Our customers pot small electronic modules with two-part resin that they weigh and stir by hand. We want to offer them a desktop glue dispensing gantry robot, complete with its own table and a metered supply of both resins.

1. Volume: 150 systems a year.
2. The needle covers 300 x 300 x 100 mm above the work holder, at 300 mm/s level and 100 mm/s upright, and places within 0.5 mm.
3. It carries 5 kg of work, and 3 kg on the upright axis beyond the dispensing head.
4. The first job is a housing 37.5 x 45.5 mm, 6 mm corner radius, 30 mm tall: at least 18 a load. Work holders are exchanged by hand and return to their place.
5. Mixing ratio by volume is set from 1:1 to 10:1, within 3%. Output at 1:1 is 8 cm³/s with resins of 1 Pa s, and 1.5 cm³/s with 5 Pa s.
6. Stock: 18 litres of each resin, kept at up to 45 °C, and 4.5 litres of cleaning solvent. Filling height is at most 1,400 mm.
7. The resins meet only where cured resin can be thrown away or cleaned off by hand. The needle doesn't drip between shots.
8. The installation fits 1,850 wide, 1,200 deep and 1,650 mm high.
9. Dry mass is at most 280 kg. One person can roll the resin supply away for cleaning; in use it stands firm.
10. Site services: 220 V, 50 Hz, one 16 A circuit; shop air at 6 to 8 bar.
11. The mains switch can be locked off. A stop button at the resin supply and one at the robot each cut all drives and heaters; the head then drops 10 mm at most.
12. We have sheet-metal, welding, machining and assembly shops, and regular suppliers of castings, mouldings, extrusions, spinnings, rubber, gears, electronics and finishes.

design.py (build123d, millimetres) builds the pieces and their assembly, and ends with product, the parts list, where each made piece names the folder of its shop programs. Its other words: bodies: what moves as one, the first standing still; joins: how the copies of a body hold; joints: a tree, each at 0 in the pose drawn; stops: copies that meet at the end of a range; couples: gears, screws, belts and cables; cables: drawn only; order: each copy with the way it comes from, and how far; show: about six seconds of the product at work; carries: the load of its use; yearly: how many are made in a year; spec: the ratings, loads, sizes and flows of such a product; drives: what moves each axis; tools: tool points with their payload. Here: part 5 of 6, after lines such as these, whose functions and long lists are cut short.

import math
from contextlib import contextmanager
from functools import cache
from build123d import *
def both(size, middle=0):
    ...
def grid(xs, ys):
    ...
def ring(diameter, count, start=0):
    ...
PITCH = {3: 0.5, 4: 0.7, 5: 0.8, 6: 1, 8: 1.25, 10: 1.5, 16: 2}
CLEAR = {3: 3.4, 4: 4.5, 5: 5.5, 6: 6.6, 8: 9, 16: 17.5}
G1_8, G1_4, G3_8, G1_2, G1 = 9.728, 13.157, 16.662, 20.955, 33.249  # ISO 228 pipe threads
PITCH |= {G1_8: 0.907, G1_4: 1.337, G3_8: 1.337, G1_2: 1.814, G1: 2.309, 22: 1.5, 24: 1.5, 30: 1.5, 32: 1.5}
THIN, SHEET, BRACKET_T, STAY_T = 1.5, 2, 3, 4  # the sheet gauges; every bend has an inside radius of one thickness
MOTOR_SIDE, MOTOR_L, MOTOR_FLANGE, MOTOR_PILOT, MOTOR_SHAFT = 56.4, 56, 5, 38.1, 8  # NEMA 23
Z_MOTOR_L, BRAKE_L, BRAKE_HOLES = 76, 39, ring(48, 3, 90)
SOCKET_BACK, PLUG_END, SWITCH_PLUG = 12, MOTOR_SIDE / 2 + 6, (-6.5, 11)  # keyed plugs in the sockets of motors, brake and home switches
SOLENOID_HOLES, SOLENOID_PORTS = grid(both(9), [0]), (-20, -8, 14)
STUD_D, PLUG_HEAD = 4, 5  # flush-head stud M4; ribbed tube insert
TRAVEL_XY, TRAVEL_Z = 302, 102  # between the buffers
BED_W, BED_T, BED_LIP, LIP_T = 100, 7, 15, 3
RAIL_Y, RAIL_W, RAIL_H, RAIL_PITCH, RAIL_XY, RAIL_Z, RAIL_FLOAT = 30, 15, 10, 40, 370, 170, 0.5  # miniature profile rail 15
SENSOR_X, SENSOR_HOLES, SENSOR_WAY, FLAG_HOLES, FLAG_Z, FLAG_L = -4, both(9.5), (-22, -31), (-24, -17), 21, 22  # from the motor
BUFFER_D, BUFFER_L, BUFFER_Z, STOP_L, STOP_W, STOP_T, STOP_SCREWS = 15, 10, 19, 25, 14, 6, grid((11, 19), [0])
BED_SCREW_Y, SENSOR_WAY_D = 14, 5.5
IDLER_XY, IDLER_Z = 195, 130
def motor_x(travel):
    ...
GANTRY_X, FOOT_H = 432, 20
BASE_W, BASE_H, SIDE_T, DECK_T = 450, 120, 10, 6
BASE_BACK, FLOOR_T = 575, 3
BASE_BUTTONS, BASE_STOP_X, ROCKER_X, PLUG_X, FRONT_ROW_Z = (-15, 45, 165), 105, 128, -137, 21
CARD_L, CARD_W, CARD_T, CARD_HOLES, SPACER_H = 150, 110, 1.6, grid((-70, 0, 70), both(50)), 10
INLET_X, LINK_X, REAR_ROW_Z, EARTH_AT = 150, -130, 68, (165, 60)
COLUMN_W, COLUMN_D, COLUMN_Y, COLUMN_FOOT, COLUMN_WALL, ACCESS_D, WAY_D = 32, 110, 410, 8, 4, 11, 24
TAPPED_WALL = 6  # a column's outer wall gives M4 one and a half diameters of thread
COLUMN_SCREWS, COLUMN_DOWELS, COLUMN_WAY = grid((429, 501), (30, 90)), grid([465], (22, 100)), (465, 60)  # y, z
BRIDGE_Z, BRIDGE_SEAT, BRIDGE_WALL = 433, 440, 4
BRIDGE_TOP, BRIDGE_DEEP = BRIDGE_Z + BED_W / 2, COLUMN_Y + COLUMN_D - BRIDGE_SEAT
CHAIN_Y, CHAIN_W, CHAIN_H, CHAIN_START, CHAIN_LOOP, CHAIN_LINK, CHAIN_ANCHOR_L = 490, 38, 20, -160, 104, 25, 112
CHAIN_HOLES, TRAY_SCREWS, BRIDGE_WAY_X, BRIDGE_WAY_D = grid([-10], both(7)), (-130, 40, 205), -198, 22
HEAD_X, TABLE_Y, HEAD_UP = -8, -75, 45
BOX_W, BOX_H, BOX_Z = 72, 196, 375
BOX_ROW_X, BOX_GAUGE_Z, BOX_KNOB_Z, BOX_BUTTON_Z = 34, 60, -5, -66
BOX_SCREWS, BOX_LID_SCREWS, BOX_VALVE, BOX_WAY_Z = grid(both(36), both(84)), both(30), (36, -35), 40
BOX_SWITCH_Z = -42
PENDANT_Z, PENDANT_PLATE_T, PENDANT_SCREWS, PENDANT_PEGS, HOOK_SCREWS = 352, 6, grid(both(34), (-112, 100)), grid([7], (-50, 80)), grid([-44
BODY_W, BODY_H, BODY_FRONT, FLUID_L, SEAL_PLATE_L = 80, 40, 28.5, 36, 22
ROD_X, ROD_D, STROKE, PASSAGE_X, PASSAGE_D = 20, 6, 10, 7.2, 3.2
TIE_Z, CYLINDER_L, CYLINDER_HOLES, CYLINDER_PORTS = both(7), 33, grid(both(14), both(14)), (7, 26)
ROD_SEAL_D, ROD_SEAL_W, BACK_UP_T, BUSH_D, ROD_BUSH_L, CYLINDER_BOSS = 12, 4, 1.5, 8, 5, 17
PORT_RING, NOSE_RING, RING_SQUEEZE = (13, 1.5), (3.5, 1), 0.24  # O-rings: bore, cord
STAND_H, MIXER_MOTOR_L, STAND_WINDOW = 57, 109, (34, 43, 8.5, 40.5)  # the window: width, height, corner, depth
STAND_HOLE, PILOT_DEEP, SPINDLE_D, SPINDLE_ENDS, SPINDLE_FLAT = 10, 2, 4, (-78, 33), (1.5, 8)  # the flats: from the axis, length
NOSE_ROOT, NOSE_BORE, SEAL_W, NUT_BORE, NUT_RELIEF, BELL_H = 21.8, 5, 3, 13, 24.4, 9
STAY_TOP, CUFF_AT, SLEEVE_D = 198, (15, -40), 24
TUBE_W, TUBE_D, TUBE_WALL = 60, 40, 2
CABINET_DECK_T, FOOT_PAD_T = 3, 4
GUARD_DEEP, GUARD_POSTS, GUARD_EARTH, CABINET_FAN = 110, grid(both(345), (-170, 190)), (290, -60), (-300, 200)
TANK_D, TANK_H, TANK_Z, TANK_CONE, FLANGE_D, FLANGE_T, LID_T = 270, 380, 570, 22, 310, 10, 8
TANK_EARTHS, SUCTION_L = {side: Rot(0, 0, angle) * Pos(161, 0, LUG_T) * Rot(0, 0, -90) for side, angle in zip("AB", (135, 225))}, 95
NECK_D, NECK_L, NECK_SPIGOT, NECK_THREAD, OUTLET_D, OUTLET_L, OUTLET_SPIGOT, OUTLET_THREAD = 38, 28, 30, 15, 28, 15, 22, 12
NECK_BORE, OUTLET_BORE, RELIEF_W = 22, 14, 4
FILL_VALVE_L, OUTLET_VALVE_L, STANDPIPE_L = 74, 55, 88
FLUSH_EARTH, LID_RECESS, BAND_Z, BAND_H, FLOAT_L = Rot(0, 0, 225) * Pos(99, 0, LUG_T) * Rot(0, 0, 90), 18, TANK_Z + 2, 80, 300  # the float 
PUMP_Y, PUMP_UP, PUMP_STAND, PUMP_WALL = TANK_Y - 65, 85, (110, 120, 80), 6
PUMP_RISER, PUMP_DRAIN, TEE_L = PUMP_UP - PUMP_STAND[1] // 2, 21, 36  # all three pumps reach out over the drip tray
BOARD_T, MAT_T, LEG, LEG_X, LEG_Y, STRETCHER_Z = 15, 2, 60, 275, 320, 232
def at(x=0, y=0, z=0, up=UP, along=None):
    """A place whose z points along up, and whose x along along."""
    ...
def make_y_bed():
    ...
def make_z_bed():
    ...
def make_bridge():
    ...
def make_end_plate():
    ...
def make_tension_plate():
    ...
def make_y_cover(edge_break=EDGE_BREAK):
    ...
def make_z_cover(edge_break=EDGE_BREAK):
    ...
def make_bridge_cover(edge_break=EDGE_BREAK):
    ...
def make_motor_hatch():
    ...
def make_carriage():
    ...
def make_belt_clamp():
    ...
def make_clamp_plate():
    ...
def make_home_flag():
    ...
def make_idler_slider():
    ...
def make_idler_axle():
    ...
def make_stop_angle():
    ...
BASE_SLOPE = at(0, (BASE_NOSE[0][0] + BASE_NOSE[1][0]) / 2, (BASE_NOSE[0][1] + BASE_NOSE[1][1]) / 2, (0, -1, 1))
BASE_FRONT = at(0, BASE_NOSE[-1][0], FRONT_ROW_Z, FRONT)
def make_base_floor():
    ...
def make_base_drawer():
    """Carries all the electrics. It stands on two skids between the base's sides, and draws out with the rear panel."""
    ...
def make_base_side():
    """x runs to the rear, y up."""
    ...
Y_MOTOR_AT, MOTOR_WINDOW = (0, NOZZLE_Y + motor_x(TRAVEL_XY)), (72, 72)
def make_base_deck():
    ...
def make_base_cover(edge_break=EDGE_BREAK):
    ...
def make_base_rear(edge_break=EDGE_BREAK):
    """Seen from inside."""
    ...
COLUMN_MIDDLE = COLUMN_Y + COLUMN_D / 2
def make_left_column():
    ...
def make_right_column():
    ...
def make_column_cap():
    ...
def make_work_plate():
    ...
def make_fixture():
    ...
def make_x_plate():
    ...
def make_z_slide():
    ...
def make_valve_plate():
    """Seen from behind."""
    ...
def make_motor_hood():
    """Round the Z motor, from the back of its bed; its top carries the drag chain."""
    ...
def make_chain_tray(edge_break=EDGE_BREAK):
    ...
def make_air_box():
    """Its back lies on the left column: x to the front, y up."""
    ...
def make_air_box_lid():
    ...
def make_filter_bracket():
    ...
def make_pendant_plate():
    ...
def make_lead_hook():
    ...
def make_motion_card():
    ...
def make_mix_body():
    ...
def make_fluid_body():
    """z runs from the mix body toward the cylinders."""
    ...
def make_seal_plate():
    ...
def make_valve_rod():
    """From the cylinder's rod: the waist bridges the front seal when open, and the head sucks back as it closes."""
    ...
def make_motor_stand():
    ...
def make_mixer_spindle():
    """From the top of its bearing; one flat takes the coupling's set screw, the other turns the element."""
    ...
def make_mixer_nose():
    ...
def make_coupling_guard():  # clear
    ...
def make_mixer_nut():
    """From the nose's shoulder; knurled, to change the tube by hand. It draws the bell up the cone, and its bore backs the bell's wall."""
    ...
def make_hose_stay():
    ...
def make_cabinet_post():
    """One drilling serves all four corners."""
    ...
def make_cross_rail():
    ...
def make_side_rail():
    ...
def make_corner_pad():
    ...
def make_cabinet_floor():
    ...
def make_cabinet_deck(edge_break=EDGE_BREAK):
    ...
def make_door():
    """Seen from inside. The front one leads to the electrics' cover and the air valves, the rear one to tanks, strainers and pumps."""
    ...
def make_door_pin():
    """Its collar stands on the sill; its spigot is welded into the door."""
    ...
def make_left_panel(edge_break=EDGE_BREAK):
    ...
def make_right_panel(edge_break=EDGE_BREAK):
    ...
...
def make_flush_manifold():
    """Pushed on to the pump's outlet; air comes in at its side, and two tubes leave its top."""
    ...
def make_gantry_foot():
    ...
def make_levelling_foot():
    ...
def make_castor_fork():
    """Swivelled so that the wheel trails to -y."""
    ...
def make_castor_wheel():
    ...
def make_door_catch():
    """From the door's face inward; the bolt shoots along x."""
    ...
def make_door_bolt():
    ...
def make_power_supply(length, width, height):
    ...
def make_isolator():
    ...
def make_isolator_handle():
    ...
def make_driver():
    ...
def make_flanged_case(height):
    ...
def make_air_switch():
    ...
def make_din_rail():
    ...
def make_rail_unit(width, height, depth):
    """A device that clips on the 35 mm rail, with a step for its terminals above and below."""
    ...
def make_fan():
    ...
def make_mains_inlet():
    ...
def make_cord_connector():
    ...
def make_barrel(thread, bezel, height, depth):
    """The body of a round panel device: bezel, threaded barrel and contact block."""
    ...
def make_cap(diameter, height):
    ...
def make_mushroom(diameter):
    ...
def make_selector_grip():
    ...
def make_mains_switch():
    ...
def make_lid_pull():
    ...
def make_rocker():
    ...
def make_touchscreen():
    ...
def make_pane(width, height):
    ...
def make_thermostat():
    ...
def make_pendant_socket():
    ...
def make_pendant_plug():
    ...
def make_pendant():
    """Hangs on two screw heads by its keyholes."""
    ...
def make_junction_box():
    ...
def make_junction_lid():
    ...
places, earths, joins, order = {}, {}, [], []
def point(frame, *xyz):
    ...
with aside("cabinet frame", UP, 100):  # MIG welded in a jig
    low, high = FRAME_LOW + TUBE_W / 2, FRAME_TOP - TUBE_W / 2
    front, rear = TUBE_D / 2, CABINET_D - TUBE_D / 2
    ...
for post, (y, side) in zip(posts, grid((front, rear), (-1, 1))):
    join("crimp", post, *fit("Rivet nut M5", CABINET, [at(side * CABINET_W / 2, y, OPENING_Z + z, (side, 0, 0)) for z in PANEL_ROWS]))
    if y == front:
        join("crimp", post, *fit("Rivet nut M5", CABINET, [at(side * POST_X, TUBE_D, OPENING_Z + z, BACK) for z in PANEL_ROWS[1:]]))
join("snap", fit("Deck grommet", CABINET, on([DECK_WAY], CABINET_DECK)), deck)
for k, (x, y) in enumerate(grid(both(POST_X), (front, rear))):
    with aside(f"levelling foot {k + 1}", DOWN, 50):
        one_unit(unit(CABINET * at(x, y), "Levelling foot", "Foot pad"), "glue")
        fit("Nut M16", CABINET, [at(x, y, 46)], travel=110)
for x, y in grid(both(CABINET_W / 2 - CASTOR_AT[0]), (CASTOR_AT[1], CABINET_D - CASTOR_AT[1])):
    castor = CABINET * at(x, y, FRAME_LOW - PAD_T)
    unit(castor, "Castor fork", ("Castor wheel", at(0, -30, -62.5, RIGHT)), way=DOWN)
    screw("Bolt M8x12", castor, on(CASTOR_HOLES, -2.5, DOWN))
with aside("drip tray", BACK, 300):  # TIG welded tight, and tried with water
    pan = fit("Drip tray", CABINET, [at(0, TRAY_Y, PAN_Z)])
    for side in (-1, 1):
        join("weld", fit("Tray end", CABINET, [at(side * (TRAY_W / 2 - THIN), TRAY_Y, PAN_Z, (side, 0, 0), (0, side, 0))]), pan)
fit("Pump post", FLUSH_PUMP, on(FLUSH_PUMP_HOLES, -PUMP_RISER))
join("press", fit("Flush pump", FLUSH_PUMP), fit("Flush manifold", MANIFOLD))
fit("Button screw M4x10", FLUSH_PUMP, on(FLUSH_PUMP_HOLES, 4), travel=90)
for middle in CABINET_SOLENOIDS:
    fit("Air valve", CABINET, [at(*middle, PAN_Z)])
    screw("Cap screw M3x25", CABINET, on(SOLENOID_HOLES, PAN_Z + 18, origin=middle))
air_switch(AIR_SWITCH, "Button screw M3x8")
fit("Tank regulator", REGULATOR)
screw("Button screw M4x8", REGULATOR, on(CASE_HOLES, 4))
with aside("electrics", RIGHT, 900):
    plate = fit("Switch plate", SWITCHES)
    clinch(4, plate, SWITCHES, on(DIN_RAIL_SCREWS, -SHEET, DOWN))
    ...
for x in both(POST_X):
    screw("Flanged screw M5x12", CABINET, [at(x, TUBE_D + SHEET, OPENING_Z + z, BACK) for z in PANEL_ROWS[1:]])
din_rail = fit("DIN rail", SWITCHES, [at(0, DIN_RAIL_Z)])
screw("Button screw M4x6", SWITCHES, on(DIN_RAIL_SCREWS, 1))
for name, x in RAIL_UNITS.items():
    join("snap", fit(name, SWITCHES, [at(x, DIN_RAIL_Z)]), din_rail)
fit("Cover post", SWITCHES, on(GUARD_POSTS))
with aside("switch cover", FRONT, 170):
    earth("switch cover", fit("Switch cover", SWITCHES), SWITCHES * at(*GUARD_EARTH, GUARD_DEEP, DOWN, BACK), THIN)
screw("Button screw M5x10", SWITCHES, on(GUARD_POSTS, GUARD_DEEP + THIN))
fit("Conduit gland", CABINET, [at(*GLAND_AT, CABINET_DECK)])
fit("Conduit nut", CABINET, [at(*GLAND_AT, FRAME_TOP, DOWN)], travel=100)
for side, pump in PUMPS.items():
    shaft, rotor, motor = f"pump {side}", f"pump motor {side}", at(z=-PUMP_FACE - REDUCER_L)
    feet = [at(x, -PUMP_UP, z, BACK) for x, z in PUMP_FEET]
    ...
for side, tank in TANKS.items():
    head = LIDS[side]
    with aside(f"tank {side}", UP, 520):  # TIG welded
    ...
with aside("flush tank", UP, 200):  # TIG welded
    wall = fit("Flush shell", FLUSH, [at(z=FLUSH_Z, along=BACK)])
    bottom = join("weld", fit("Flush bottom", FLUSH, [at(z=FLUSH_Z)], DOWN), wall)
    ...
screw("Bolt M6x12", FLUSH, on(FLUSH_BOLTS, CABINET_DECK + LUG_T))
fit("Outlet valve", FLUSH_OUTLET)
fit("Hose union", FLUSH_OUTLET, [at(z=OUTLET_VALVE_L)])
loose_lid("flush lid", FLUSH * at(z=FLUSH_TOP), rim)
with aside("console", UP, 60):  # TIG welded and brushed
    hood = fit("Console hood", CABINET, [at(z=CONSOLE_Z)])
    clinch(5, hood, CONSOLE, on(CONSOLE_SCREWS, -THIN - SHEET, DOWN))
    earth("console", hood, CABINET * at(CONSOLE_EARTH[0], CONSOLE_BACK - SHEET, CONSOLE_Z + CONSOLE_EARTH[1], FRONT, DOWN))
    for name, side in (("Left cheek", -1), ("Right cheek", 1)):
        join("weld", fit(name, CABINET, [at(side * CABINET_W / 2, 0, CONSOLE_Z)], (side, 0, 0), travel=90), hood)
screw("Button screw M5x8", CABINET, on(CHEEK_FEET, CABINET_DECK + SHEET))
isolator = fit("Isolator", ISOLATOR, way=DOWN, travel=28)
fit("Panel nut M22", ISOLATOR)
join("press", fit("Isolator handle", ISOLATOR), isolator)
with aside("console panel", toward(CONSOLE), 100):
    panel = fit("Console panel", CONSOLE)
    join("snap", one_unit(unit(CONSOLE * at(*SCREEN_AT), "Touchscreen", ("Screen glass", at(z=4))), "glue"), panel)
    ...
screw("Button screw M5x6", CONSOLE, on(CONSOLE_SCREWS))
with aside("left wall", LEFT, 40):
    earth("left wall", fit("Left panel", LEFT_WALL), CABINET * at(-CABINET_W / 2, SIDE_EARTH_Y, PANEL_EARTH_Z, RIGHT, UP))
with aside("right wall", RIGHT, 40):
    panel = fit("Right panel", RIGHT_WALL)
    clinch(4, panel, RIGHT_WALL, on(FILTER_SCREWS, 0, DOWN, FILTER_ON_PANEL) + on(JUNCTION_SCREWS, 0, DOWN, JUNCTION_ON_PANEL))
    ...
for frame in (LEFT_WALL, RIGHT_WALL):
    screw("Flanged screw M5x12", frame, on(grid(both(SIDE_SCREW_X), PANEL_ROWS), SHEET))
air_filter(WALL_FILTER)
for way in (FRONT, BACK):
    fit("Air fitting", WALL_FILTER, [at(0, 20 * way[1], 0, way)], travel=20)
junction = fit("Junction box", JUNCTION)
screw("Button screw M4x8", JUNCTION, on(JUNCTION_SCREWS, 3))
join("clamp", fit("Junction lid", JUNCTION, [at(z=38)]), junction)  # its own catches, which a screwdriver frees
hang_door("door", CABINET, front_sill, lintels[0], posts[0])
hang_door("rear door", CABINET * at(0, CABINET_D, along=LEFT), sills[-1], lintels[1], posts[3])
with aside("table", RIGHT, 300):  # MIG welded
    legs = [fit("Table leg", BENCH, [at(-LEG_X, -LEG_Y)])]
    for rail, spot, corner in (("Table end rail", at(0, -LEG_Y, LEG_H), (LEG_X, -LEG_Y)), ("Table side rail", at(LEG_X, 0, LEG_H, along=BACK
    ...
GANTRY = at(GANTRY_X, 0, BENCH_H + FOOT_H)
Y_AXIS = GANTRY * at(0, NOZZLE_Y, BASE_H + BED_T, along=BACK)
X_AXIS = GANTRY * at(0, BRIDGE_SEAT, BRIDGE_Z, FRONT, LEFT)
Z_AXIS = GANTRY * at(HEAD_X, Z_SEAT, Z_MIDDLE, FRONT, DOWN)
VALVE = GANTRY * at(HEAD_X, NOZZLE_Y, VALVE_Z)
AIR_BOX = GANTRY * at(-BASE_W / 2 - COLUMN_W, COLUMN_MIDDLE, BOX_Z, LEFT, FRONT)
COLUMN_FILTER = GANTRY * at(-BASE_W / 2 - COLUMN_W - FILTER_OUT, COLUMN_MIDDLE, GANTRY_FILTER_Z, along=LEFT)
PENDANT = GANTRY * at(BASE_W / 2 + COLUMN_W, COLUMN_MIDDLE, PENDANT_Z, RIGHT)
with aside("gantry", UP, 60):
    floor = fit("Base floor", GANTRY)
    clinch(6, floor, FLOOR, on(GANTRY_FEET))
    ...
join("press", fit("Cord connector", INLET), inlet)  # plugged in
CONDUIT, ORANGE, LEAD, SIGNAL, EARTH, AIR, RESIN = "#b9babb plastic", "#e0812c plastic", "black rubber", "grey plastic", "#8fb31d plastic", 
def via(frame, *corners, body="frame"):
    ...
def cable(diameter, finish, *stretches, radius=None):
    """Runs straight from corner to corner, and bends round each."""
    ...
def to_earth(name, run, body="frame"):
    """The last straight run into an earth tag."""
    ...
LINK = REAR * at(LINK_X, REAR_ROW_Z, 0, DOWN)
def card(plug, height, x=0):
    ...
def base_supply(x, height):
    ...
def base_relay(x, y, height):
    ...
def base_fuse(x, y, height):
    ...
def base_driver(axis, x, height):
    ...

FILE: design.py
def up_column(y, outer, top):
    """Through the base's side and up the left column; the motors' cables take the outer lane."""
    x, low = -BASE_W / 2 - (22.5 if outer else 16), COLUMN_WAY[1] - 5 * outer
    return via(GANTRY * at(0, COLUMN_MIDDLE + y), (-175, 0, low), (x, 0, low), (x, 0, top))


def through_chain(y, z, beyond):
    """From the fixed end round the bend to beyond the moving end; y, z: the lane."""
    radius, lane = CHAIN_RISE / 2 - z, GANTRY * at(0, CHAIN_Y + y, BRIDGE_TOP + THIN + (CHAIN_H + CHAIN_RISE) / 2)
    bend = [(CHAIN_LOOP + x, 0, up) for x, up in ring(2 * radius / math.cos(math.radians(10)), 18, -80)[:9]]
    return via(lane, (CHAIN_START - 38, 0, -radius)) + via(lane, *bend, (CHAIN_END - beyond, 0, radius), body="X carriage")


def to_carriage(y, outer, lane, beyond):
    level = BRIDGE_Z + 5 * outer
    return (up_column(y, outer, level) + via(GANTRY, (BRIDGE_WAY_X - 12, COLUMN_MIDDLE + y, level), (BRIDGE_WAY_X, CHAIN_Y + lane, level + 22))
            + through_chain(lane, -2, beyond))


def home_lead(frame, travel, depth, body="frame"):
    """Its crimped contacts pass the bed's sleeve, and then click into their plug."""
    plug_x, plug_z = SWITCH_PLUG
    return via(frame * at(motor_x(travel), SENSOR_WAY[1]), (SENSOR_WAY[0], 0, -depth), (SENSOR_WAY[0], 0, plug_z), (SENSOR_X + plug_x, 0, plug_z), body=body)


# The gantry's supply and stop circuit.
cable(6, LEAD, via(INLET, (0, 0, -24), (0, 0, -80)), via(GANTRY, (200, 420, 70), (200, 70, 60)), via(GANTRY * BASE_FRONT * at(ROCKER_X + 6), (0, 0, -55), (0, 0, -20)))
cable(6, LEAD, via(GANTRY * BASE_FRONT * at(ROCKER_X - 6), (0, 0, -20), (0, 0, -80)), via(GANTRY, (185, 115, 58)), base_supply(45, 58)[::-1])
cable(3, EARTH, via(INLET, (0, 10, -24), (0, 10, -70)), via(earths["base floor"], (35, 0, 90)), to_earth("base floor", 35))
cable(3, EARTH, via(INLET, (8, 10, -24), (8, 10, -45)), via(earths["drawer"], (32, 0, 45)), to_earth("drawer", 32))
cable(3, EARTH, via(INLET, (-4, 10, -24), (-4, 10, -50)), via(earths["base rear"], (42, 0, 45)), to_earth("base rear", 42))
cable(3, EARTH, via(INLET, (4, 10, -24), (4, 10, -60)), via(GANTRY, (110, 470, 102)), via(earths["base cover"], (29.5, 0, 26)), to_earth("base cover", 29.5))
cable(5, LEAD, base_supply(-5, 78), base_relay(18, 8, 78)[::-1])
cable(5, LEAD, base_supply(-25, 60), base_fuse(-18, 9, 60)[::-1])
cable(4, LEAD, base_fuse(-18, -9, 56), card("supply", 56)[::-1])
cable(3, LEAD, base_fuse(-22, 0, 54), via(GANTRY, (60, 300, 54), (60, BASE_BACK - 14, REAR_ROW_Z), (30, BASE_BACK - 14, REAR_ROW_Z)))
cable(4, SIGNAL, via(GANTRY * BASE_SLOPE * at(BASE_STOP_X), (0, 0, -30), (0, 0, -48)), base_relay(18, -8, 78)[::-1])
cable(5, LEAD, base_relay(6, -8, 73), base_fuse(14, 9, 73)[::-1])
cable(4, SIGNAL, base_fuse(14, -9, 64), via(GANTRY, (-40, 190, 66)), card("stop", 66)[::-1])
cable(4, SIGNAL, base_relay(6, 8, 100), via(LINK, (3, 0, -70), (3, 0, -16)))

# Its drives, switches and keys.
for k, axis in enumerate("YXZ"):
    cable(5, LEAD, base_relay(-14, 8 * k - 8, 84 + 6 * k), base_driver(axis, 35, 84 + 6 * k)[::-1])
    cable(4, SIGNAL, card(f"{axis} drive", 56 + 4 * k), base_driver(axis, -35, 56 + 4 * k)[::-1])
cable(4, SIGNAL, card("link", 104), via(LINK, (-3, 0, -70), (-3, 0, -16)))
cable(4, SIGNAL, card("pendant", 52), via(GANTRY * BASE_FRONT * at(PLUG_X), (0, 0, -50), (0, 0, -10)))
for k, x in enumerate(BASE_BUTTONS):
    cable(2.5, SIGNAL, card("keys", 50, 2.5 * k - 2.5), via(GANTRY, (-60, 40 + 4 * k, 50)), via(GANTRY * BASE_SLOPE * at(x), (0, 0, -62), (0, 0, -26)))
cable(5, LEAD, base_driver("Y", 10, 76), via(GANTRY * at(*Y_MOTOR_AT, 76), (0, 80, 0), (0, PLUG_END, 0)))
cable(3, SIGNAL, card("Y home", 52), home_lead(Y_AXIS, TRAVEL_XY, 75))
cable(5, LEAD, base_driver("X", 10, 68), via(GANTRY, (-125, 440, 55)), up_column(-3, True, BRIDGE_Z + 5), via(GANTRY, (0, COLUMN_MIDDLE - 3, BRIDGE_Z + 5)),
      via(X_AXIS * at(motor_x(TRAVEL_XY), 0, SOCKET_BACK - MOTOR_L - BED_T), (90, 0, 0), (PLUG_END, 0, 0)))
cable(3, SIGNAL, card("X home", 60), up_column(-7, False, BRIDGE_Z), via(GANTRY * at(0, COLUMN_MIDDLE - 7, BRIDGE_Z), (0, 0, 0), (120, 0, -SENSOR_WAY[1])), home_lead(X_AXIS, TRAVEL_XY, 18))
UNDER_HOOD = Z_AXIS * at(motor_x(TRAVEL_Z), 0, -BED_T)
cable(5, LEAD, base_driver("Z", 10, 72), to_carriage(3, True, -8, 39), via(UNDER_HOOD * at(z=SOCKET_BACK - Z_MOTOR_L), (62, -44, 0), (62, 0, 0), (PLUG_END, 0, 0), body="X carriage"))
cable(3, LEAD, card("brake", 60), to_carriage(8.7, False, 1, 35),
      via(UNDER_HOOD * at(z=SOCKET_BACK - Z_MOTOR_L - BRAKE_L), (58, -40, 0), (58, 0, 0), (PLUG_END, 0, 0), body="X carriage"))
cable(3, SIGNAL, card("Z home", 64), to_carriage(5.6, False, -3, 39), via(UNDER_HOOD, (56, -57, -90), (56, SENSOR_WAY[1], -90), body="X carriage"), home_lead(Z_AXIS, TRAVEL_Z, 97, "X carriage"))
for plug, x, ends in (("valve", -2, [(-36, 62, 14), (-36, 37, 14)]), ("purge", 2, [(4, BOX_SWITCH_Z + 14, 14)])):
    cable(4, SIGNAL, card(plug, 66 + x), up_column(-x, False, BOX_Z + BOX_WAY_Z), via(AIR_BOX, (x, BOX_WAY_Z, 14), *ends))
cable(2.5, SIGNAL, via(AIR_BOX, (4, BOX_SWITCH_Z - 14, 14), (4, BOX_BUTTON_Z, 14), (36, BOX_BUTTON_Z, 14), (36, BOX_BUTTON_Z, BOX_ROW_X - 7.5)))  # on to the purge button
cable(5.5, ORANGE, via(GANTRY * BASE_FRONT * at(PLUG_X), (0, 0, 42), (0, 0, 66)),
      via(GANTRY * at(z=3 - FOOT_H), (-112, -128, 14), (-60, -142, 0), (60, -112, 0), (165, -55, 3), (200, 20, 0), (200, 330, 0), (285, 440, 0)),
      via(PENDANT * at(PENDANT_PEGS[0][0], -92, PENDANT_PLATE_T + 11), (0, -190, -8), (0, -50, 0), (0, 0, 0)), radius=70)

# Its air: filter, regulator, gauge, pressure switch, solenoid valve, and two tubes to each cylinder.
cable(6, AIR, via(COLUMN_FILTER, (0, -40, 0), (0, -68, 0)), via(AIR_BOX * at(z=BOX_ROW_X), (-68, -120, 0), (0, -120, 0), (0, -88, 0), (23, -62, 0), (23, -24, 0)))
cable(4, AIR, via(AIR_BOX, (15, 5, 24), (-12, 5, 24), (-12, BOX_GAUGE_Z, BOX_ROW_X), (21, BOX_GAUGE_Z, BOX_ROW_X)))
cable(4, AIR, via(AIR_BOX, (15, -5, 26.5), (0, -5, 26.5)), via(BOX_SWITCH, (14, 0, 25)))
cable(4, AIR, via(BOX_SWITCH, (-1, 15, 25)), via(DISPENSE_VALVE, (5, SOLENOID_PORTS[1], 25)))
for k, (side, port) in enumerate(grid((-1, 1), (0, 1))):
    x, z = 2.05 * side, BOX_ROW_X + 2.05 * (2 * port - 1)
    fitting = VALVE * at(side * ROD_X, -BODY_FRONT - FLUID_L - SEAL_PLATE_L - CYLINDER_PORTS[port], 41.75)
    cable(4, AIR, via(DISPENSE_VALVE * at(x, SOLENOID_PORTS[2 * port]), (0, 0, 30), (0, 0, 58 - 5 * port)), via(AIR_BOX, (x, 50, z + 20), (x, 80, z), (x, 128 + 4 * port, z)),
          through_chain(7.5 - 5 * k, 4, 33 - 4.5 * k), via(CUFF, (4.5 * k - 44, 130, -8), body="X carriage"),
          via(CUFF, (4.5 * k - 37, -10, 36), (5 * k - 14, -46, 22), body="head"), via(fitting, (0, 0, 45), (0, 0, 0), body="head"))
for y in both(CHAIN_W / 4, CHAIN_Y):  # the links that the drag chain lays down and takes up
    lane = GANTRY * at(0, y, BRIDGE_TOP + THIN + CHAIN_H / 2)
    cable(CHAIN_W / 2, "black plastic", via(lane, (CHAIN_START + CHAIN_ANCHOR_L, 0, 0)), via(lane, (CHAIN_LOOP, 0, 0), body="X carriage"))

if __name__ == "__main__":
    assembly = Compound(children=[
        *[place * make_cabinet_post() for place in places["Cabinet post"]],  # Cabinet post
        *[place * make_cross_rail() for place in places["Cross rail"]],  # Cross rail
        *[place * make_side_rail() for place in places["Side rail"]],  # Side rail
        *[place * make_corner_pad() for place in places["Corner pad"]],  # Corner pad
        *[place * make_cabinet_floor() for place in places["Cabinet floor"]],  # Cabinet floor
        *[place * make_cabinet_deck() for place in places["Cabinet deck"]],  # Cabinet deck
        *[place * make_door() for place in places["Door"]],  # Door
        *[place * make_door_pin() for place in places["Door pin"]],  # Door pin
        *[place * make_left_panel() for place in places["Left panel"]],  # Left panel
        *[place * make_right_panel() for place in places["Right panel"]],  # Right panel
        *[place * make_switch_plate() for place in places["Switch plate"]],  # Switch plate
        *[place * make_switch_cover() for place in places["Switch cover"]],  # Switch cover
        *[place * make_drip_tray() for place in places["Drip tray"]],  # Drip tray
        *[place * make_tray_end() for place in places["Tray end"]],  # Tray end
        *[place * make_pump_stand() for place in places["Pump stand"]],  # Pump stand
        *[place * make_console_hood() for place in places["Console hood"]],  # Console hood
        *[place * make_left_cheek() for place in places["Left cheek"]],  # Left cheek
        *[place * make_right_cheek() for place in places["Right cheek"]],  # Right cheek
        *[place * make_console_panel() for place in places["Console panel"]],  # Console panel
        *[place * make_tank_shell() for place in places["Tank shell"]],  # Tank shell
        *[place * make_tank_bottom() for place in places["Tank bottom"]],  # Tank bottom
        *[place * make_tank_outlet() for place in places["Tank outlet"]],  # Tank outlet
        *[place * make_tank_lugs() for place in places["Tank lugs"]],  # Tank lugs
        *[place * make_tank_flange() for place in places["Tank flange"]],  # Tank flange
        *[place * make_tank_gasket() for place in places["Tank gasket"]],  # Tank gasket
        *[place * make_tank_lid() for place in places["Tank lid"]],  # Tank lid
        *[place * make_fill_neck() for place in places["Fill neck"]],  # Fill neck
        *[place * make_funnel() for place in places["Funnel"]],  # Funnel
        *[place * make_funnel_lid() for place in places["Funnel lid"]],  # Funnel lid
        *[place * make_flush_shell() for place in places["Flush shell"]],  # Flush shell
        *[place * make_flush_bottom() for place in places["Flush bottom"]],  # Flush bottom
        *[place * make_flush_lugs() for place in places["Flush lugs"]],  # Flush lugs
        *[place * make_flush_rim() for place in places["Flush rim"]],  # Flush rim
        *[place * make_table_leg() for place in places["Table leg"]],  # Table leg
        *[place * make_table_end_rail() for place in places["Table end rail"]],  # Table end rail
        *[place * make_table_side_rail() for place in places["Table side rail"]],  # Table side rail
        *[place * make_table_stretcher() for place in places["Table stretcher"]],  # Table stretcher
        *[place * make_table_top() for place in places["Table top"]],  # Table top
        *[place * make_table_mat() for place in places["Table mat"]],  # Table mat
        *[place * make_base_floor() for place in places["Base floor"]],  # Base floor
        *[place * make_base_drawer() for place in places["Base drawer"]],  # Base drawer
        *[place * make_base_side() for place in places["Base side"]],  # Base side
        *[place * make_base_rear() for place in places["Base rear"]],  # Base rear
        *[place * make_base_deck() for place in places["Base deck"]],  # Base deck
        *[place * make_base_cover() for place in places["Base cover"]],  # Base cover
        *[place * make_motion_card() for place in places["Motion card"]],  # Motion card
        *[place * make_y_bed() for place in places["Y bed"]],  # Y bed
        *[place * make_z_bed() for place in places["Z bed"]],  # Z bed
        *[place * make_bridge() for place in places["Bridge"]],  # Bridge
        *[place * make_left_column() for place in places["Left column"]],  # Left column
        *[place * make_right_column() for place in places["Right column"]],  # Right column
        *[place * make_column_cap() for place in places["Column cap"]],  # Column cap
        *[place * make_end_plate() for place in places["End plate"]],  # End plate
        *[place * make_tension_plate() for place in places["Tension plate"]],  # Tension plate
        *[place * make_y_cover() for place in places["Y cover"]],  # Y cover
        *[place * make_z_cover() for place in places["Z cover"]],  # Z cover
        *[place * make_bridge_cover() for place in places["Bridge cover"]],  # Bridge cover
        *[place * make_motor_hatch() for place in places["Motor hatch"]],  # Motor hatch
        *[place * make_carriage() for place in places["Carriage"]],  # Carriage
        *[place * make_belt_clamp() for place in places["Belt clamp"]],  # Belt clamp
        *[place * make_clamp_plate() for place in places["Clamp plate"]],  # Clamp plate
        *[place * make_home_flag() for place in places["Home flag"]],  # Home flag
        *[place * make_idler_slider() for place in places["Idler slider"]],  # Idler slider
        *[place * make_idler_axle() for place in places["Idler axle"]],  # Idler axle
        *[place * make_stop_angle() for place in places["Stop angle"]],  # Stop angle
        *[place * make_work_plate() for place in places["Work plate"]],  # Work plate
        *[place * make_fixture() for place in places["Fixture"]],  # Fixture
        *[place * make_x_plate() for place in places["X plate"]],  # X plate
        *[place * make_z_slide() for place in places["Z slide"]],  # Z slide
        *[place * make_valve_plate() for place in places["Valve plate"]],  # Valve plate
        *[place * make_motor_hood() for place in places["Motor hood"]],  # Motor hood
        *[place * make_chain_tray() for place in places["Chain tray"]],  # Chain tray
        *[place * make_hose_stay() for place in places["Hose stay"]],  # Hose stay
        *[place * make_mix_body() for place in places["Mix body"]],  # Mix body
        *[place * make_fluid_body() for place in places["Fluid body"]],  # Fluid body
        *[place * make_seal_plate() for place in places["Seal plate"]],  # Seal plate
        *[place * make_valve_rod() for place in places["Valve rod"]],  # Valve rod
        *[place * make_motor_stand() for place in places["Motor stand"]],  # Motor stand
        *[place * make_mixer_spindle() for place in places["Mixer spindle"]],  # Mixer spindle
        *[place * make_mixer_nose() for place in places["Mixer nose"]],  # Mixer nose
        *[place * make_coupling_guard() for place in places["Coupling guard"]],  # Coupling guard
        *[place * make_mixer_nut() for place in places["Mixer nut"]],  # Mixer nut
        *[place * make_air_box() for place in places["Air box"]],  # Air box
        *[place * make_air_box_lid() for place in places["Air box lid"]],  # Air box lid
        *[place * make_filter_bracket() for place in places["Filter bracket"]],  # Filter bracket
        *[place * make_pendant_plate() for place in places["Pendant plate"]],  # Pendant plate
        *[place * make_lead_hook() for place in places["Lead hook"]],  # Lead hook
        *[place * make_wood_screw() for place in places["Wood screw 4.8x13"]],  # Wood screw 4.8x13
        *[place * make_set_screw() for place in places["Set screw M4x4"]],  # Set screw M4x4
        *[place * make_ring(4.3, 9, 0.8) for place in places["Washer M4"]],  # Washer M4
        *[place * make_nut(16, 24, 14.8) for place in places["Nut M16"]],  # Nut M16
        *[place * make_clinch_nut(5) for place in places["Clinch nut M5"]],  # Clinch nut M5
        *[place * make_clinch_nut(6) for place in places["Clinch nut M6"]],  # Clinch nut M6
        *[place * make_rivet_nut() for place in places["Rivet nut M5"]],  # Rivet nut M5
        *[place * make_dowel(4, 10) for place in places["Dowel 4x10"]],  # Dowel 4x10
        *[place * make_dowel(5, 14) for place in places["Dowel 5x14"]],  # Dowel 5x14
        *[place * make_dowel(6, 14) for place in places["Dowel 6x14"]],  # Dowel 6x14
        *[place * make_e_clip() for place in places["E-clip"]],  # E-clip
        *[place * make_ring(8.6, 13, 5) for place in places["Idler bearing outer"]],  # Idler bearing outer
        *[place * make_ring(6, 8.2, 5) for place in places["Idler bearing inner"]],  # Idler bearing inner
        *[place * make_ring(7.3, 13, 5) for place in places["Spindle bearing outer"]],  # Spindle bearing outer
        *[place * make_ring(4, 6.9, 5) for place in places["Spindle bearing inner"]],  # Spindle bearing inner
        *[place * make_spindle_bush() for place in places["Spindle bush"]],  # Spindle bush
        *[place * make_lip_seal(SPINDLE_D, 8, SEAL_W) for place in places["Spindle seal"]],  # Spindle seal
        *[place * make_lip_seal(ROD_D, ROD_SEAL_D, ROD_SEAL_W) for place in places["Rod seal"]],  # Rod seal
        *[place * make_ring(ROD_D + 0.1, ROD_SEAL_D, BACK_UP_T) for place in places["Back-up ring"]],  # Back-up ring
        *[place * make_ring(ROD_D + 0.05, BUSH_D + 0.03, ROD_BUSH_L) for place in places["Rod bush"]],  # Rod bush
        *[place * make_o_ring(*PORT_RING) for place in places["Port O-ring"]],  # Port O-ring
        *[place * make_o_ring(*NOSE_RING) for place in places["Nose O-ring"]],  # Nose O-ring
        *[place * make_clinch_nut(3) for place in places["Clinch nut M3"]],  # Clinch nut M3
        *[place * make_clinch_nut(4) for place in places["Clinch nut M4"]],  # Clinch nut M4
        *[place * make_stud(STUD_D) for place in places["Stud M4"]],  # Stud M4
        *[place * make_stud(5) for place in places["Stud M5"]],  # Stud M5
        *[place * make_lock_nut() for place in places["Lock nut M4"]],  # Lock nut M4
        *[place * make_nut(3, 5.5, 2.4) for place in places["Nut M3"]],  # Nut M3
        *[place * make_nut(16, 24, 13) for place in places["Weld nut M16"]],  # Weld nut M16
        *[place * make_cable_bush(SENSOR_WAY_D, 3.5, BED_T) for place in places["Sensor bush"]],  # Sensor bush
        *[place * make_cable_bush(ACCESS_D, 9.4, THIN + TAPPED_WALL) for place in places["Box bush"]],  # Box bush
        *[place * make_cable_bush(BRIDGE_WAY_D, 20, BRIDGE_WALL) for place in places["Bridge bush"]],  # Bridge bush
        *[place * make_cable_bush(WAY_D, 22, SIDE_T + COLUMN_WALL) for place in places["Base bush"]],  # Base bush
        *[place * make_ring(22, WAY_D + 0.3, COLUMN_WALL) for place in places["Column liner"]],  # Column liner
        *[place * make_grommet(30, 24, CABINET_DECK_T) for place in places["Deck grommet"]],  # Deck grommet
        *[place * make_tube_plug(LEG, LEG, TUBE_WALL) for place in places["Leg plug"]],  # Leg plug
        *[place * make_tube_plug(*PUMP_STAND[1:], PUMP_WALL) for place in places["Stand plug"]],  # Stand plug
        *[place * make_ring(15.6, 22, SUCTION_L) for place in places["Suction hose"]],  # Suction hose
        *[place * make_hose_clip() for place in places["Hose clip"]],  # Hose clip
        *[place * make_air_switch() for place in places["Air switch"]],  # Air switch
        *[place * make_flanged_case(24) for place in places["Fuse block"]],  # Fuse block
        *[place * make_rail_unit(50, 60, 40) for place in places["Earth terminals"]],  # Earth terminals
        *[place * make_standoff(3, SPACER_H) for place in places["Card spacer"]],  # Card spacer
        *[place * make_guide_post() for place in places["Guide post"]],  # Guide post
        *[place * make_standoff(4, PUMP_RISER) for place in places["Pump post"]],  # Pump post
        *[place * make_standoff(5, GUARD_DEEP) for place in places["Cover post"]],  # Cover post
        *[place * make_ring(CLEAR[6], 16, PUMP_RISER) for place in places["Stand spacer"]],  # Stand spacer
        *[place * make_eye() for place in places["Earth tag"]],  # Earth tag
        *[place * make_nut(16, 19, 3) for place in places["Panel nut M16"]],  # Panel nut M16
        *[place * make_ring(22, 29, 6) for place in places["Panel nut M22"]],  # Panel nut M22
        *[place * make_ring(30, 36, 7) for place in places["Filter nut"]],  # Filter nut
        *[place * make_ring(30, 37, 7) for place in places["Regulator nut"]],  # Regulator nut
        *[place * make_fitting(16, 8, 19, 17, 18, 7.2) for place in places["Cord gland"]],  # Cord gland
        *[place * make_nut(16, 22, 5) for place in places["Gland nut"]],  # Gland nut
        *[place * make_cord_connector() for place in places["Cord connector"]],  # Cord connector
        *[place * make_ring(32, 38, 6) for place in places["Conduit nut"]],  # Conduit nut
        *[place * make_fitting(32, 11, 36, 33, 30, 26) for place in places["Conduit gland"]],  # Conduit gland
        *[place * make_conduit_clip(SLEEVE_D) for place in places["Conduit clip"]],  # Conduit clip
        *[place * make_conduit_clip(SLEEVE_D + 2) for place in places["Conduit guide"]],  # Conduit guide
        *[place * make_grommet(14, 10, SHEET) for place in places["Wall grommet"]],  # Wall grommet
        *[place * make_entry_strip() for place in places["Entry grommet"]],  # Entry grommet
        *[place * make_grommet(14, 10, THIN) for place in places["Box grommet"]],  # Box grommet
        *[place * make_round((0, -12), (4, -12), (4, 2.2), (7.6, 2.2), (7, 4.4), (0, 4.4)) for place in places["Keyhole stud"]],  # Keyhole stud
        *[place * make_lid_pull() for place in places["Lid pull"]],  # Lid pull
        *[place * make_lid_knob() for place in places["Lid knob"]],  # Lid knob
        *[place * make_door_catch() for place in places["Door catch"]],  # Door catch
        *[place * make_door_bolt() for place in places["Door bolt"]],  # Door bolt
        *[place * make_round((0, -9.5), (5, -9.5), (5, 0), (BUFFER_D, 0), (BUFFER_D, 15), (0, 15)) for place in places["Door stop"]],  # Door stop
        *[place * make_levelling_foot() for place in places["Levelling foot"]],  # Levelling foot
        *[place * make_round((0, 0), (58, 0), (62, FOOT_PAD_T), (0, FOOT_PAD_T)) for place in places["Foot pad"]],  # Foot pad
        *[place * make_gantry_foot() for place in places["Gantry foot"]],  # Gantry foot

        *[place * make_castor_fork() for place in places["Castor fork"]],  # Castor fork
        *[place * make_castor_wheel() for place in places["Castor wheel"]],  # Castor wheel
        *[place * make_rail(RAIL_XY) for place in places["Rail"]],  # Rail
        *[place * make_guide_block() for place in places["Guide block"]],  # Guide block
        *[place * make_rail(RAIL_Z) for place in places["Z rail"]],  # Z rail
        *[place * make_guide_block() for place in places["Z guide block"]],  # Z guide block
        *[place * make_buffer() for place in places["Buffer"]],  # Buffer
        *[place * make_home_switch() for place in places["Home switch"]],  # Home switch
        *[place * make_motor(MOTOR_L) for place in places["Stepper motor"]],  # Stepper motor
        *[place * make_rotor(MOTOR_L) for place in places["Stepper rotor"]],  # Stepper rotor
        *[place * make_motor(Z_MOTOR_L, True) for place in places["Z motor"]],  # Z motor
        *[place * make_rotor(Z_MOTOR_L, True) for place in places["Z rotor"]],  # Z rotor
        *[place * make_brake() for place in places["Brake"]],  # Brake
        *[place * make_brake_disc() for place in places["Brake disc"]],  # Brake disc
        *[place * make_pulley() for place in places["Pulley"]],  # Pulley
        *[place * make_idler_roller() for place in places["Idler roller"]],  # Idler roller
        *[place * make_belt(IDLER_XY - motor_x(TRAVEL_XY), -HEAD_X - motor_x(TRAVEL_XY)) for place in places["X belt"]],  # X belt
        *[place * make_belt(IDLER_XY - motor_x(TRAVEL_XY), TABLE_Y - motor_x(TRAVEL_XY)) for place in places["Y belt"]],  # Y belt
        *[place * make_belt(IDLER_Z - motor_x(TRAVEL_Z), -HEAD_UP - motor_x(TRAVEL_Z)) for place in places["Z belt"]],  # Z belt
        *[place * make_chain_anchor() for place in places["Chain anchor"]],  # Chain anchor
        *[place * make_drag_chain() for place in places["Drag chain"]],  # Drag chain
        *[place * make_motor(MIXER_MOTOR_L) for place in places["Mixer motor"]],  # Mixer motor
        *[place * make_rotor(MIXER_MOTOR_L) for place in places["Mixer rotor"]],  # Mixer rotor
        *[place * make_beam_coupling() for place in places["Beam coupling"]],  # Beam coupling
        *[place * make_air_cylinder() for place in places["Air cylinder"]],  # Air cylinder
        *[place * make_piston() for place in places["Piston"]],  # Piston
        *[place * make_fitting(5, 4, 10, 10, 22, 2.5) for place in places["Cylinder fitting"]],  # Cylinder fitting
        *[place * make_fitting(G1_4, 8, 16, 14, 20, 6) for place in places["Air fitting"]],  # Air fitting
        *[place * make_hose_elbow() for place in places["Hose elbow"]],  # Hose elbow
        *[place * make_purge_valve() for place in places["Purge valve"]],  # Purge valve
        *[place * make_purge_knob() for place in places["Purge knob"]],  # Purge knob
        *[place * make_mixing_tube() for place in places["Mixing tube"]],  # Mixing tube
        *[place * make_mixing_element() for place in places["Mixing element"]],  # Mixing element
        *[place * make_needle() for place in places["Needle"]],  # Needle
        *[place * make_reducer() for place in places["Reducer"]],  # Reducer
        *[place * make_planet_carrier() for place in places["Planet carrier"]],  # Planet carrier
        *[place * make_sun_gear() for place in places["Sun gear"]],  # Sun gear
        *[place * make_jaw_coupling() for place in places["Jaw coupling"]],  # Jaw coupling
        *[place * make_gear_pump() for place in places["Gear pump"]],  # Gear pump
        *[place * make_pump_shaft() for place in places["Pump shaft"]],  # Pump shaft
        *[place * make_fitting(G3_8, 10, 22, 16, 32, 12) for place in places["Suction tail"]],  # Suction tail
        *[place * make_fitting(G1_4, 9, 19, 17, 55, 6) for place in places["Check valve"]],  # Check valve
        *[place * make_pressure_switch() for place in places["Pressure switch"]],  # Pressure switch
        *[place * make_fitting(G1_4, 8, 17, 15, 40, 4) for place in places["Relief valve"]],  # Relief valve
        *[place * make_ball_valve(G1_2, OUTLET_VALVE_L, 26, 15, 30) for place in places["Outlet valve"]],  # Outlet valve
        *[place * make_ball_valve(G1, FILL_VALVE_L, 40, 25, 40) for place in places["Fill valve"]],  # Fill valve
        *[place * make_strainer() for place in places["Strainer"]],  # Strainer
        *[place * make_fitting(G1_2, 12, 24, 12, 30, 4) for place in places["Hose union"]],  # Hose union
        *[place * make_standpipe() for place in places["Standpipe"]],  # Standpipe
        *[place * make_float_switch() for place in places["Float switch"]],  # Float switch
        *[place * make_ring(TANK_D, TANK_D + 5, BAND_H) for place in places["Heater band"]],  # Heater band
        *[place * make_tank_gauge() for place in places["Tank gauge"]],  # Tank gauge
        *[place * make_dial(47) for place in places["Tank dial"]],  # Tank dial
        *[place * make_panel_gauge() for place in places["Panel gauge"]],  # Panel gauge
        *[place * make_dial(40) for place in places["Panel dial"]],  # Panel dial
        *[place * make_panel_regulator() for place in places["Panel regulator"]],  # Panel regulator
        *[place * make_filter_body() for place in places["Filter body"]],  # Filter body
        *[place * make_fluted_knob(27, 38) for place in places["Filter knob"]],  # Filter knob
        *[place * make_filter_bowl() for place in places["Filter bowl"]],  # Filter bowl
        *[place * make_filter_gauge() for place in places["Filter gauge"]],  # Filter gauge
        *[place * make_dial(33) for place in places["Filter dial"]],  # Filter dial
        *[place * make_solenoid_valve(SOLENOID_PORTS) for place in places["Solenoid valve"]],  # Solenoid valve
        *[place * make_solenoid_valve(SOLENOID_PORTS[1:]) for place in places["Air valve"]],  # Air valve
        *[place * make_tank_regulator() for place in places["Tank regulator"]],  # Tank regulator
        *[place * make_flush_pump() for place in places["Flush pump"]],  # Flush pump
        *[place * make_flush_manifold() for place in places["Flush manifold"]],  # Flush manifold
        *[place * make_power_supply(215, 115, 30) for place in places["Power supply"]],  # Power supply
        *[place * make_power_supply(225, 124, 41) for place in places["Motor supply"]],  # Motor supply
        *[place * make_driver() for place in places["Stepper driver"]],  # Stepper driver
        *[place * make_driver() for place in places["Mixer driver"]],  # Mixer driver
        *[place * make_flanged_case(40) for place in places["Stop relay"]],  # Stop relay
        *[place * make_din_rail() for place in places["DIN rail"]],  # DIN rail
        *[place * make_rail_unit(60, 60, 48) for place in places["Mains terminals"]],  # Mains terminals
        *[place * make_rail_unit(70, 60, 48) for place in places["Signal terminals"]],  # Signal terminals
        *[place * make_rail_unit(36, 82, 74) for place in places["Breaker"]],  # Breaker
        *[place * make_isolator() for place in places["Isolator"]],  # Isolator
        *[place * make_isolator_handle() for place in places["Isolator handle"]],  # Isolator handle
        *[place * make_rail_unit(45, 76, 80) for place in places["Contactor"]],  # Contactor
        *[place * make_rail_unit(18, 82, 66) for place in places["Heater contactor"]],  # Heater contactor
        *[place * make_rail_unit(16, 76, 66) for place in places["Pump relay"]],  # Pump relay
        *[place * make_rail_unit(22.5, 96, 84) for place in places["Safety relay"]],  # Safety relay
        *[place * make_rail_unit(130, 90, 75) for place in places["PLC"]],  # PLC
        *[place * make_fan() for place in places["Fan"]],  # Fan
        *[place * make_mains_inlet() for place in places["Mains inlet"]],  # Mains inlet
        *[place * make_barrel(16, 19, 30, 16) for place in places["Link socket"]],  # Link socket
        *[place * make_mains_switch() for place in places["Mains switch"]],  # Mains switch
        *[place * make_rocker() for place in places["Rocker"]],  # Rocker
        *[place * make_barrel(16, 18, 2, 26) for place in places["Steel button"]],  # Steel button
        *[place * make_cap(12, 3) for place in places["Steel button cap"]],  # Steel button cap
        *[place * make_barrel(16, 40, 2, 30) for place in places["Gantry stop"]],  # Gantry stop
        *[place * make_mushroom(28) for place in places["Gantry stop head"]],  # Gantry stop head
        *[place * make_barrel(16, 21, 5, 24) for place in places["Purge button"]],  # Purge button
        *[place * make_cap(15, 8) for place in places["Purge button cap"]],  # Purge button cap
        *[place * make_barrel(22, 29.5, 9, 42) for place in places["Start button"]],  # Start button
        *[place * make_cap(22, 3) for place in places["Start cap"]],  # Start cap
        *[place * make_barrel(22, 29.5, 9, 42) for place in places["Selector"]],  # Selector
        *[place * make_selector_grip() for place in places["Selector grip"]],  # Selector grip
        *[place * make_barrel(22, 32, 9, 42) for place in places["Console stop"]],  # Console stop
        *[place * make_mushroom(38) for place in places["Console stop head"]],  # Console stop head
        *[place * make_barrel(22, 29.5, 16, 38) for place in places["Alarm lamp"]],  # Alarm lamp
        *[place * make_touchscreen() for place in places["Touchscreen"]],  # Touchscreen
        *[place * make_pane(156, 92) for place in places["Screen glass"]],  # Screen glass
        *[place * make_thermostat() for place in places["Thermostat"]],  # Thermostat
        *[place * make_pane(38, 22) for place in places["Thermostat window"]],  # Thermostat window
        *[place * make_pendant_socket() for place in places["Pendant socket"]],  # Pendant socket
        *[place * make_pendant_plug() for place in places["Pendant plug"]],  # Pendant plug
        *[place * make_pendant() for place in places["Pendant"]],  # Pendant
        *[place * make_junction_box() for place in places["Junction box"]],  # Junction box
        *[place * make_junction_lid() for place in places["Junction lid"]],  # Junction lid
        *[place * make_bolt(6, 12) for place in places["Bolt M6x12"]],  # Bolt M6x12
        *[place * make_bolt(6, 35) for place in places["Bolt M6x35"]],  # Bolt M6x35
        *[place * make_bolt(8, 12) for place in places["Bolt M8x12"]],  # Bolt M8x12
        *[place * make_bolt(8, 20) for place in places["Bolt M8x20"]],  # Bolt M8x20
        *[place * make_button_screw(3, 6) for place in places["Button screw M3x6"]],  # Button screw M3x6
        *[place * make_button_screw(3, 8) for place in places["Button screw M3x8"]],  # Button screw M3x8
        *[place * make_button_screw(3, 10) for place in places["Button screw M3x10"]],  # Button screw M3x10
        *[place * make_button_screw(4, 6) for place in places["Button screw M4x6"]],  # Button screw M4x6
        *[place * make_button_screw(4, 8) for place in places["Button screw M4x8"]],  # Button screw M4x8
        *[place * make_button_screw(4, 10) for place in places["Button screw M4x10"]],  # Button screw M4x10
        *[place * make_button_screw(4, 12) for place in places["Button screw M4x12"]],  # Button screw M4x12
        *[place * make_button_screw(4, 16) for place in places["Button screw M4x16"]],  # Button screw M4x16
        *[place * make_button_screw(4, 35) for place in places["Button screw M4x35"]],  # Button screw M4x35
        *[place * make_button_screw(5, 6) for place in places["Button screw M5x6"]],  # Button screw M5x6
        *[place * make_button_screw(5, 8) for place in places["Button screw M5x8"]],  # Button screw M5x8
        *[place * make_button_screw(5, 10) for place in places["Button screw M5x10"]],  # Button screw M5x10
        *[place * make_flanged_screw() for place in places["Flanged screw M5x12"]],  # Flanged screw M5x12
        *[place * make_cap_screw(3, 10) for place in places["Cap screw M3x10"]],  # Cap screw M3x10
        *[place * make_cap_screw(3, 12) for place in places["Cap screw M3x12"]],  # Cap screw M3x12
        *[place * make_cap_screw(3, 25) for place in places["Cap screw M3x25"]],  # Cap screw M3x25
        *[place * make_cap_screw(3, 45) for place in places["Cap screw M3x45"]],  # Cap screw M3x45
        *[place * make_cap_screw(4, 10) for place in places["Cap screw M4x10"]],  # Cap screw M4x10
        *[place * make_cap_screw(4, 12) for place in places["Cap screw M4x12"]],  # Cap screw M4x12
        *[place * make_cap_screw(4, 20) for place in places["Cap screw M4x20"]],  # Cap screw M4x20
        *[place * make_cap_screw(4, 35) for place in places["Cap screw M4x35"]],  # Cap screw M4x35
        *[place * make_cap_screw(4, 70) for place in places["Cap screw M4x70"]],  # Cap screw M4x70
        *[place * make_cap_screw(5, 16) for place in places["Cap screw M5x16"]],  # Cap screw M5x16
        *[place * make_cap_screw(5, 60) for place in places["Cap screw M5x60"]],  # Cap screw M5x60
        *[place * make_cap_screw(6, 12) for place in places["Cap screw M6x12"]],  # Cap screw M6x12
        *[place * make_cap_screw(6, 60) for place in places["Cap screw M6x60"]],  # Cap screw M6x60
        *[place * make_sunk_screw(3, 12) for place in places["Sunk screw M3x12"]],  # Sunk screw M3x12
        *[place * make_sunk_screw(4, 12) for place in places["Sunk screw M4x12"]],  # Sunk screw M4x12
        *[place * make_sunk_screw(5, 16) for place in places["Sunk screw M5x16"]],  # Sunk screw M5x16
        *[place * make_hand_screw() for place in places["Hand screw M5x12"]],  # Hand screw M5x12
    ])

# ---------------------------------------------------------------- product
S235, DC01, INOX, ALU, PROFILE = "mild steel S235", "steel DC01", "stainless steel 304", "aluminium 6061-T6", "aluminium 6063-T6"
BLACK, WHITE, GREY, ANODISED = "#191a19 paint", "#e6e6e4 paint", "#c6c6c6 paint", "anodised aluminium"
STEEL, POLISHED, PHENOLIC, RED = "brushed stainless steel", "polished stainless steel", "#9c4426 plastic", "#d8261c plastic"
CASTOR = "swivel castor 75 x 25 nylon with side brake, plate 77 x 67, 100 kg"
LEVELLER = "steel levelling foot M16 x 110, base 68 on a rubber pad"
LATCH = "flush slide latch 46 x 30 with spring bolt 8"
GUIDE = "profile rail and carriage miniature 15, long, {} long, 6.37 kN"
STEPPER = "NEMA stepper motor 23, 56 x 56, D shaft 8, 1.2 N m, 2.8 A"
Z_STEPPER = "NEMA stepper motor 23, 56 x 76, D shaft 8, 1.9 N m, 2.8 A, double shaft"
BRAKE = "power-off brake for NEMA 23, 2.8 N m, 24 V 9 W, bore 8, 56 x 39"
BELT = "timing belt round-tooth 3 mm, 15 wide, open, {} long"
DRAG_CHAIN = "cable drag chain 15 x 30, R 68, 600 long, with end brackets"
MIXER_MOTOR = "brushless motor 57 x 109, 24 V 125 W, 0.4 N m, 3000 rpm, Hall sensors"
CYLINDER = "compact air cylinder 25 x 10, adjustable stroke, inside thread M5"
PURGE = "purge needle valve G1/8 with non-return, 4 mm tube"
MIXER = "disposable dynamic mixing tube, 10 mm bore, 11 elements, taper bell, Luer lock"
REDUCER = "planetary gearbox 5:1 for NEMA 23, 12 N m"
PUMP = "metering gear pump 3 cc a turn, three plates, packed gland, bypass valve 20 bar"
TANK_GAUGE = "tank pressure gauge, case 54, 0 to 4 bar, G1/4"
PANEL_GAUGE = "panel pressure gauge 40 with front flange, 0 to 10 bar"
FILTER = "air filter-regulator G1/4 with gauge, 0.5 to 8.5 bar"
ROCKER = "red mains rocker switch, snap-in, 2-pole, 230 V 16 A"
STEEL_BUTTON = "stainless push button, 16 mm barrel, 1 NO, 3 A"
GANTRY_STOP = "emergency stop button 16 mm on a yellow collar, twist release, 2 NC"
PURGE_BUTTON = "push button 16 mm, momentary, black, 1 NO"
START = "green start button, 22 mm barrel, metal bezel, 2 NO"
SELECTOR = "two-position selector switch, 22 mm barrel, metal bezel, 1 NO"
CONSOLE_STOP = "emergency stop button, 22 mm barrel, 38 mm head, 2 NC"
SCREEN = "touchscreen 7 inch, 24 V 6 W, with panel clips"
THERMOSTAT = "panel temperature controller 48 x 48, 230 V, two loops, relay outputs 3 A"
JUNCTION_BOX = "mains junction box 100 x 90 x 44 with cord gland and clip-on lid"


def made(folder, material, finish, **words):
    return {"folder": folder, "material": material, "finish": finish, **words}


def bought(name, material, finish, grams, threads=(), **words):
    return {"bought": name, "material": material, "finish": finish, "grams": grams, "threads": list(threads), **words}


def male(size, start, end, pitch=None):
    return {"male": True, "d": size, "pitch": pitch or PITCH[size], "from": [0, 0, start], "to": [0, 0, end]}


def female(size, mouths, depth, pitch=None):
    return [{"male": False, "d": size, "pitch": pitch or PITCH[size], "from": point(mouth, 0, 0, 0), "to": point(mouth, 0, 0, -depth)} for mouth in mouths]


def standoff(size, length, metal, finish, grams):
    return bought(f"hexagon standoff M{size} x {length}, male-female", metal, finish, grams, [male(size, 0, -size - 2)] + female(size, [at(z=length)], 2 * size))


def potting(nests):
    """The head visits each nest, dips, opens its valve while pumps and mixer run, sucks back and lifts."""
    for k, (x, y) in enumerate(nests, 1):
        yield {"move": {"X": x - HEAD_X, "Y": -y - TABLE_Y}, "seconds": 0.8}
        yield {"move": {"Z": -92, "rod A": STROKE, "rod B": STROKE}, "seconds": 1.0 if k == 1 else 0.5}
        yield {"move": {"pump A": 240 * k, "pump B": 120 * k, "mixer": 1080 * k}, "seconds": 0.5, "steady": True}
        yield {"move": {"Z": -50, "rod A": 0, "rod B": 0}, "seconds": 0.5}
    yield {"move": {"X": 0, "Y": 0, "Z": 0}, "seconds": 0.8}


product = {
    "name": "Two-component potting system with benchtop gantry",
    "yearly": 150,
    "pieces": {
        "Cabinet post": made("cabinet_post", S235, BLACK),
        "Cross rail": made("cross_rail", S235, BLACK),
        "Side rail": made("side_rail", S235, BLACK),
        "Corner pad": made("corner_pad", S235, BLACK),
        "Cabinet floor": made("cabinet_floor", DC01, BLACK),
        "Cabinet deck": made("cabinet_deck", S235, BLACK),
        "Door": made("door", DC01, WHITE),
        "Door pin": made("door_pin", S235, WHITE),
        "Left panel": made("left_panel", DC01, BLACK),
        "Right panel": made("right_panel", DC01, BLACK),
        "Switch plate": made("switch_plate", "galvanised steel DX51D", "zinc steel"),
        "Switch cover": made("switch_cover", "galvanised steel DX51D", "zinc steel"),
        "Drip tray": made("drip_tray", INOX, STEEL),
        "Tray end": made("tray_end", INOX, STEEL),
        "Pump stand": made("pump_stand", S235, BLACK),
        "Console hood": made("console_hood", INOX, STEEL),
        "Left cheek": made("left_cheek", INOX, STEEL),
        "Right cheek": made("right_cheek", INOX, STEEL),
        "Console panel": made("console_panel", INOX, "#aaa291 brushed stainless steel"),
        "Tank shell": made("tank_shell", INOX, STEEL),
        "Tank bottom": made("tank_bottom", INOX, STEEL),
        "Tank outlet": made("tank_outlet", INOX, STEEL, threads=[male(G1_2, OUTLET_L + RELIEF_W, OUTLET_L + OUTLET_THREAD)]),
        "Tank lugs": made("tank_lugs", INOX, STEEL),
        "Tank flange": made("tank_flange", INOX, STEEL),
        "Tank gasket": made("tank_gasket", "rubber EPDM", "black rubber"),
        "Tank lid": made("tank_lid", INOX, STEEL),
        "Fill neck": made("fill_neck", INOX, POLISHED, threads=[male(G1, NECK_L + RELIEF_W, NECK_L + NECK_THREAD)]),
        "Funnel": made("funnel", INOX, POLISHED),
        "Funnel lid": made("funnel_lid", INOX, POLISHED),
        "Flush shell": made("flush_shell", INOX, POLISHED),
        "Flush bottom": made("flush_bottom", INOX, STEEL),
        "Flush lugs": made("flush_lugs", INOX, STEEL),
        "Flush rim": made("flush_rim", INOX, POLISHED),
        "Table leg": made("table_leg", S235, WHITE),
        "Table end rail": made("table_end_rail", S235, WHITE),
        "Table side rail": made("table_side_rail", S235, WHITE),
        "Table stretcher": made("table_stretcher", S235, WHITE),
        "Table top": made("table_top", "plywood", "birch plywood"),
        "Table mat": made("table_mat", "rubber NBR", "black rubber"),
        "Base floor": made("base_floor", S235, GREY),
        "Base drawer": made("base_drawer", "aluminium 5052-H32", "aluminium"),
        "Base side": made("base_side", ALU, ANODISED),
        "Base rear": made("base_rear", DC01, GREY),
        "Base deck": made("base_deck", ALU, ANODISED),
        "Base cover": made("base_cover", DC01, GREY),
        "Motion card": made("motion_card", "FR4", "green plastic"),
        "Y bed": made("y_bed", PROFILE, ANODISED),
        "Z bed": made("z_bed", PROFILE, ANODISED),
        "Bridge": made("bridge", PROFILE, ANODISED),
        "Left column": made("left_column", PROFILE, ANODISED),
        "Right column": made("right_column", PROFILE, ANODISED),
        "Column cap": made("column_cap", DC01, GREY),
        "End plate": made("end_plate", ALU, ANODISED),
        "Tension plate": made("tension_plate", ALU, ANODISED),
        "Y cover": made("y_cover", DC01, GREY),
        "Z cover": made("z_cover", DC01, GREY),
        "Bridge cover": made("bridge_cover", DC01, GREY),
        "Motor hatch": made("motor_hatch", DC01, GREY),
        "Carriage": made("carriage", ALU, ANODISED),
        "Belt clamp": made("belt_clamp", ALU, ANODISED),
        "Clamp plate": made("clamp_plate", INOX, STEEL),
        "Home flag": made("home_flag", DC01, "zinc steel"),
        "Idler slider": made("idler_slider", "steel C45", "blackened steel"),
        "Idler axle": made("idler_axle", "steel C45", "blackened steel"),
        "Stop angle": made("stop_angle", ALU, ANODISED),
        "Work plate": made("work_plate", ALU, ANODISED),
        "Fixture": made("fixture", "phenolic laminate", PHENOLIC),
        "X plate": made("x_plate", ALU, ANODISED),
        "Z slide": made("z_slide", ALU, ANODISED),
        "Valve plate": made("valve_plate", ALU, ANODISED),
        "Motor hood": made("motor_hood", DC01, GREY),
        "Chain tray": made("chain_tray", DC01, GREY),
        "Hose stay": made("hose_stay", S235, GREY),
        "Mix body": made("mix_body", ALU, "black anodised aluminium"),
        "Fluid body": made("fluid_body", INOX, STEEL),
        "Seal plate": made("seal_plate", ALU, ANODISED),
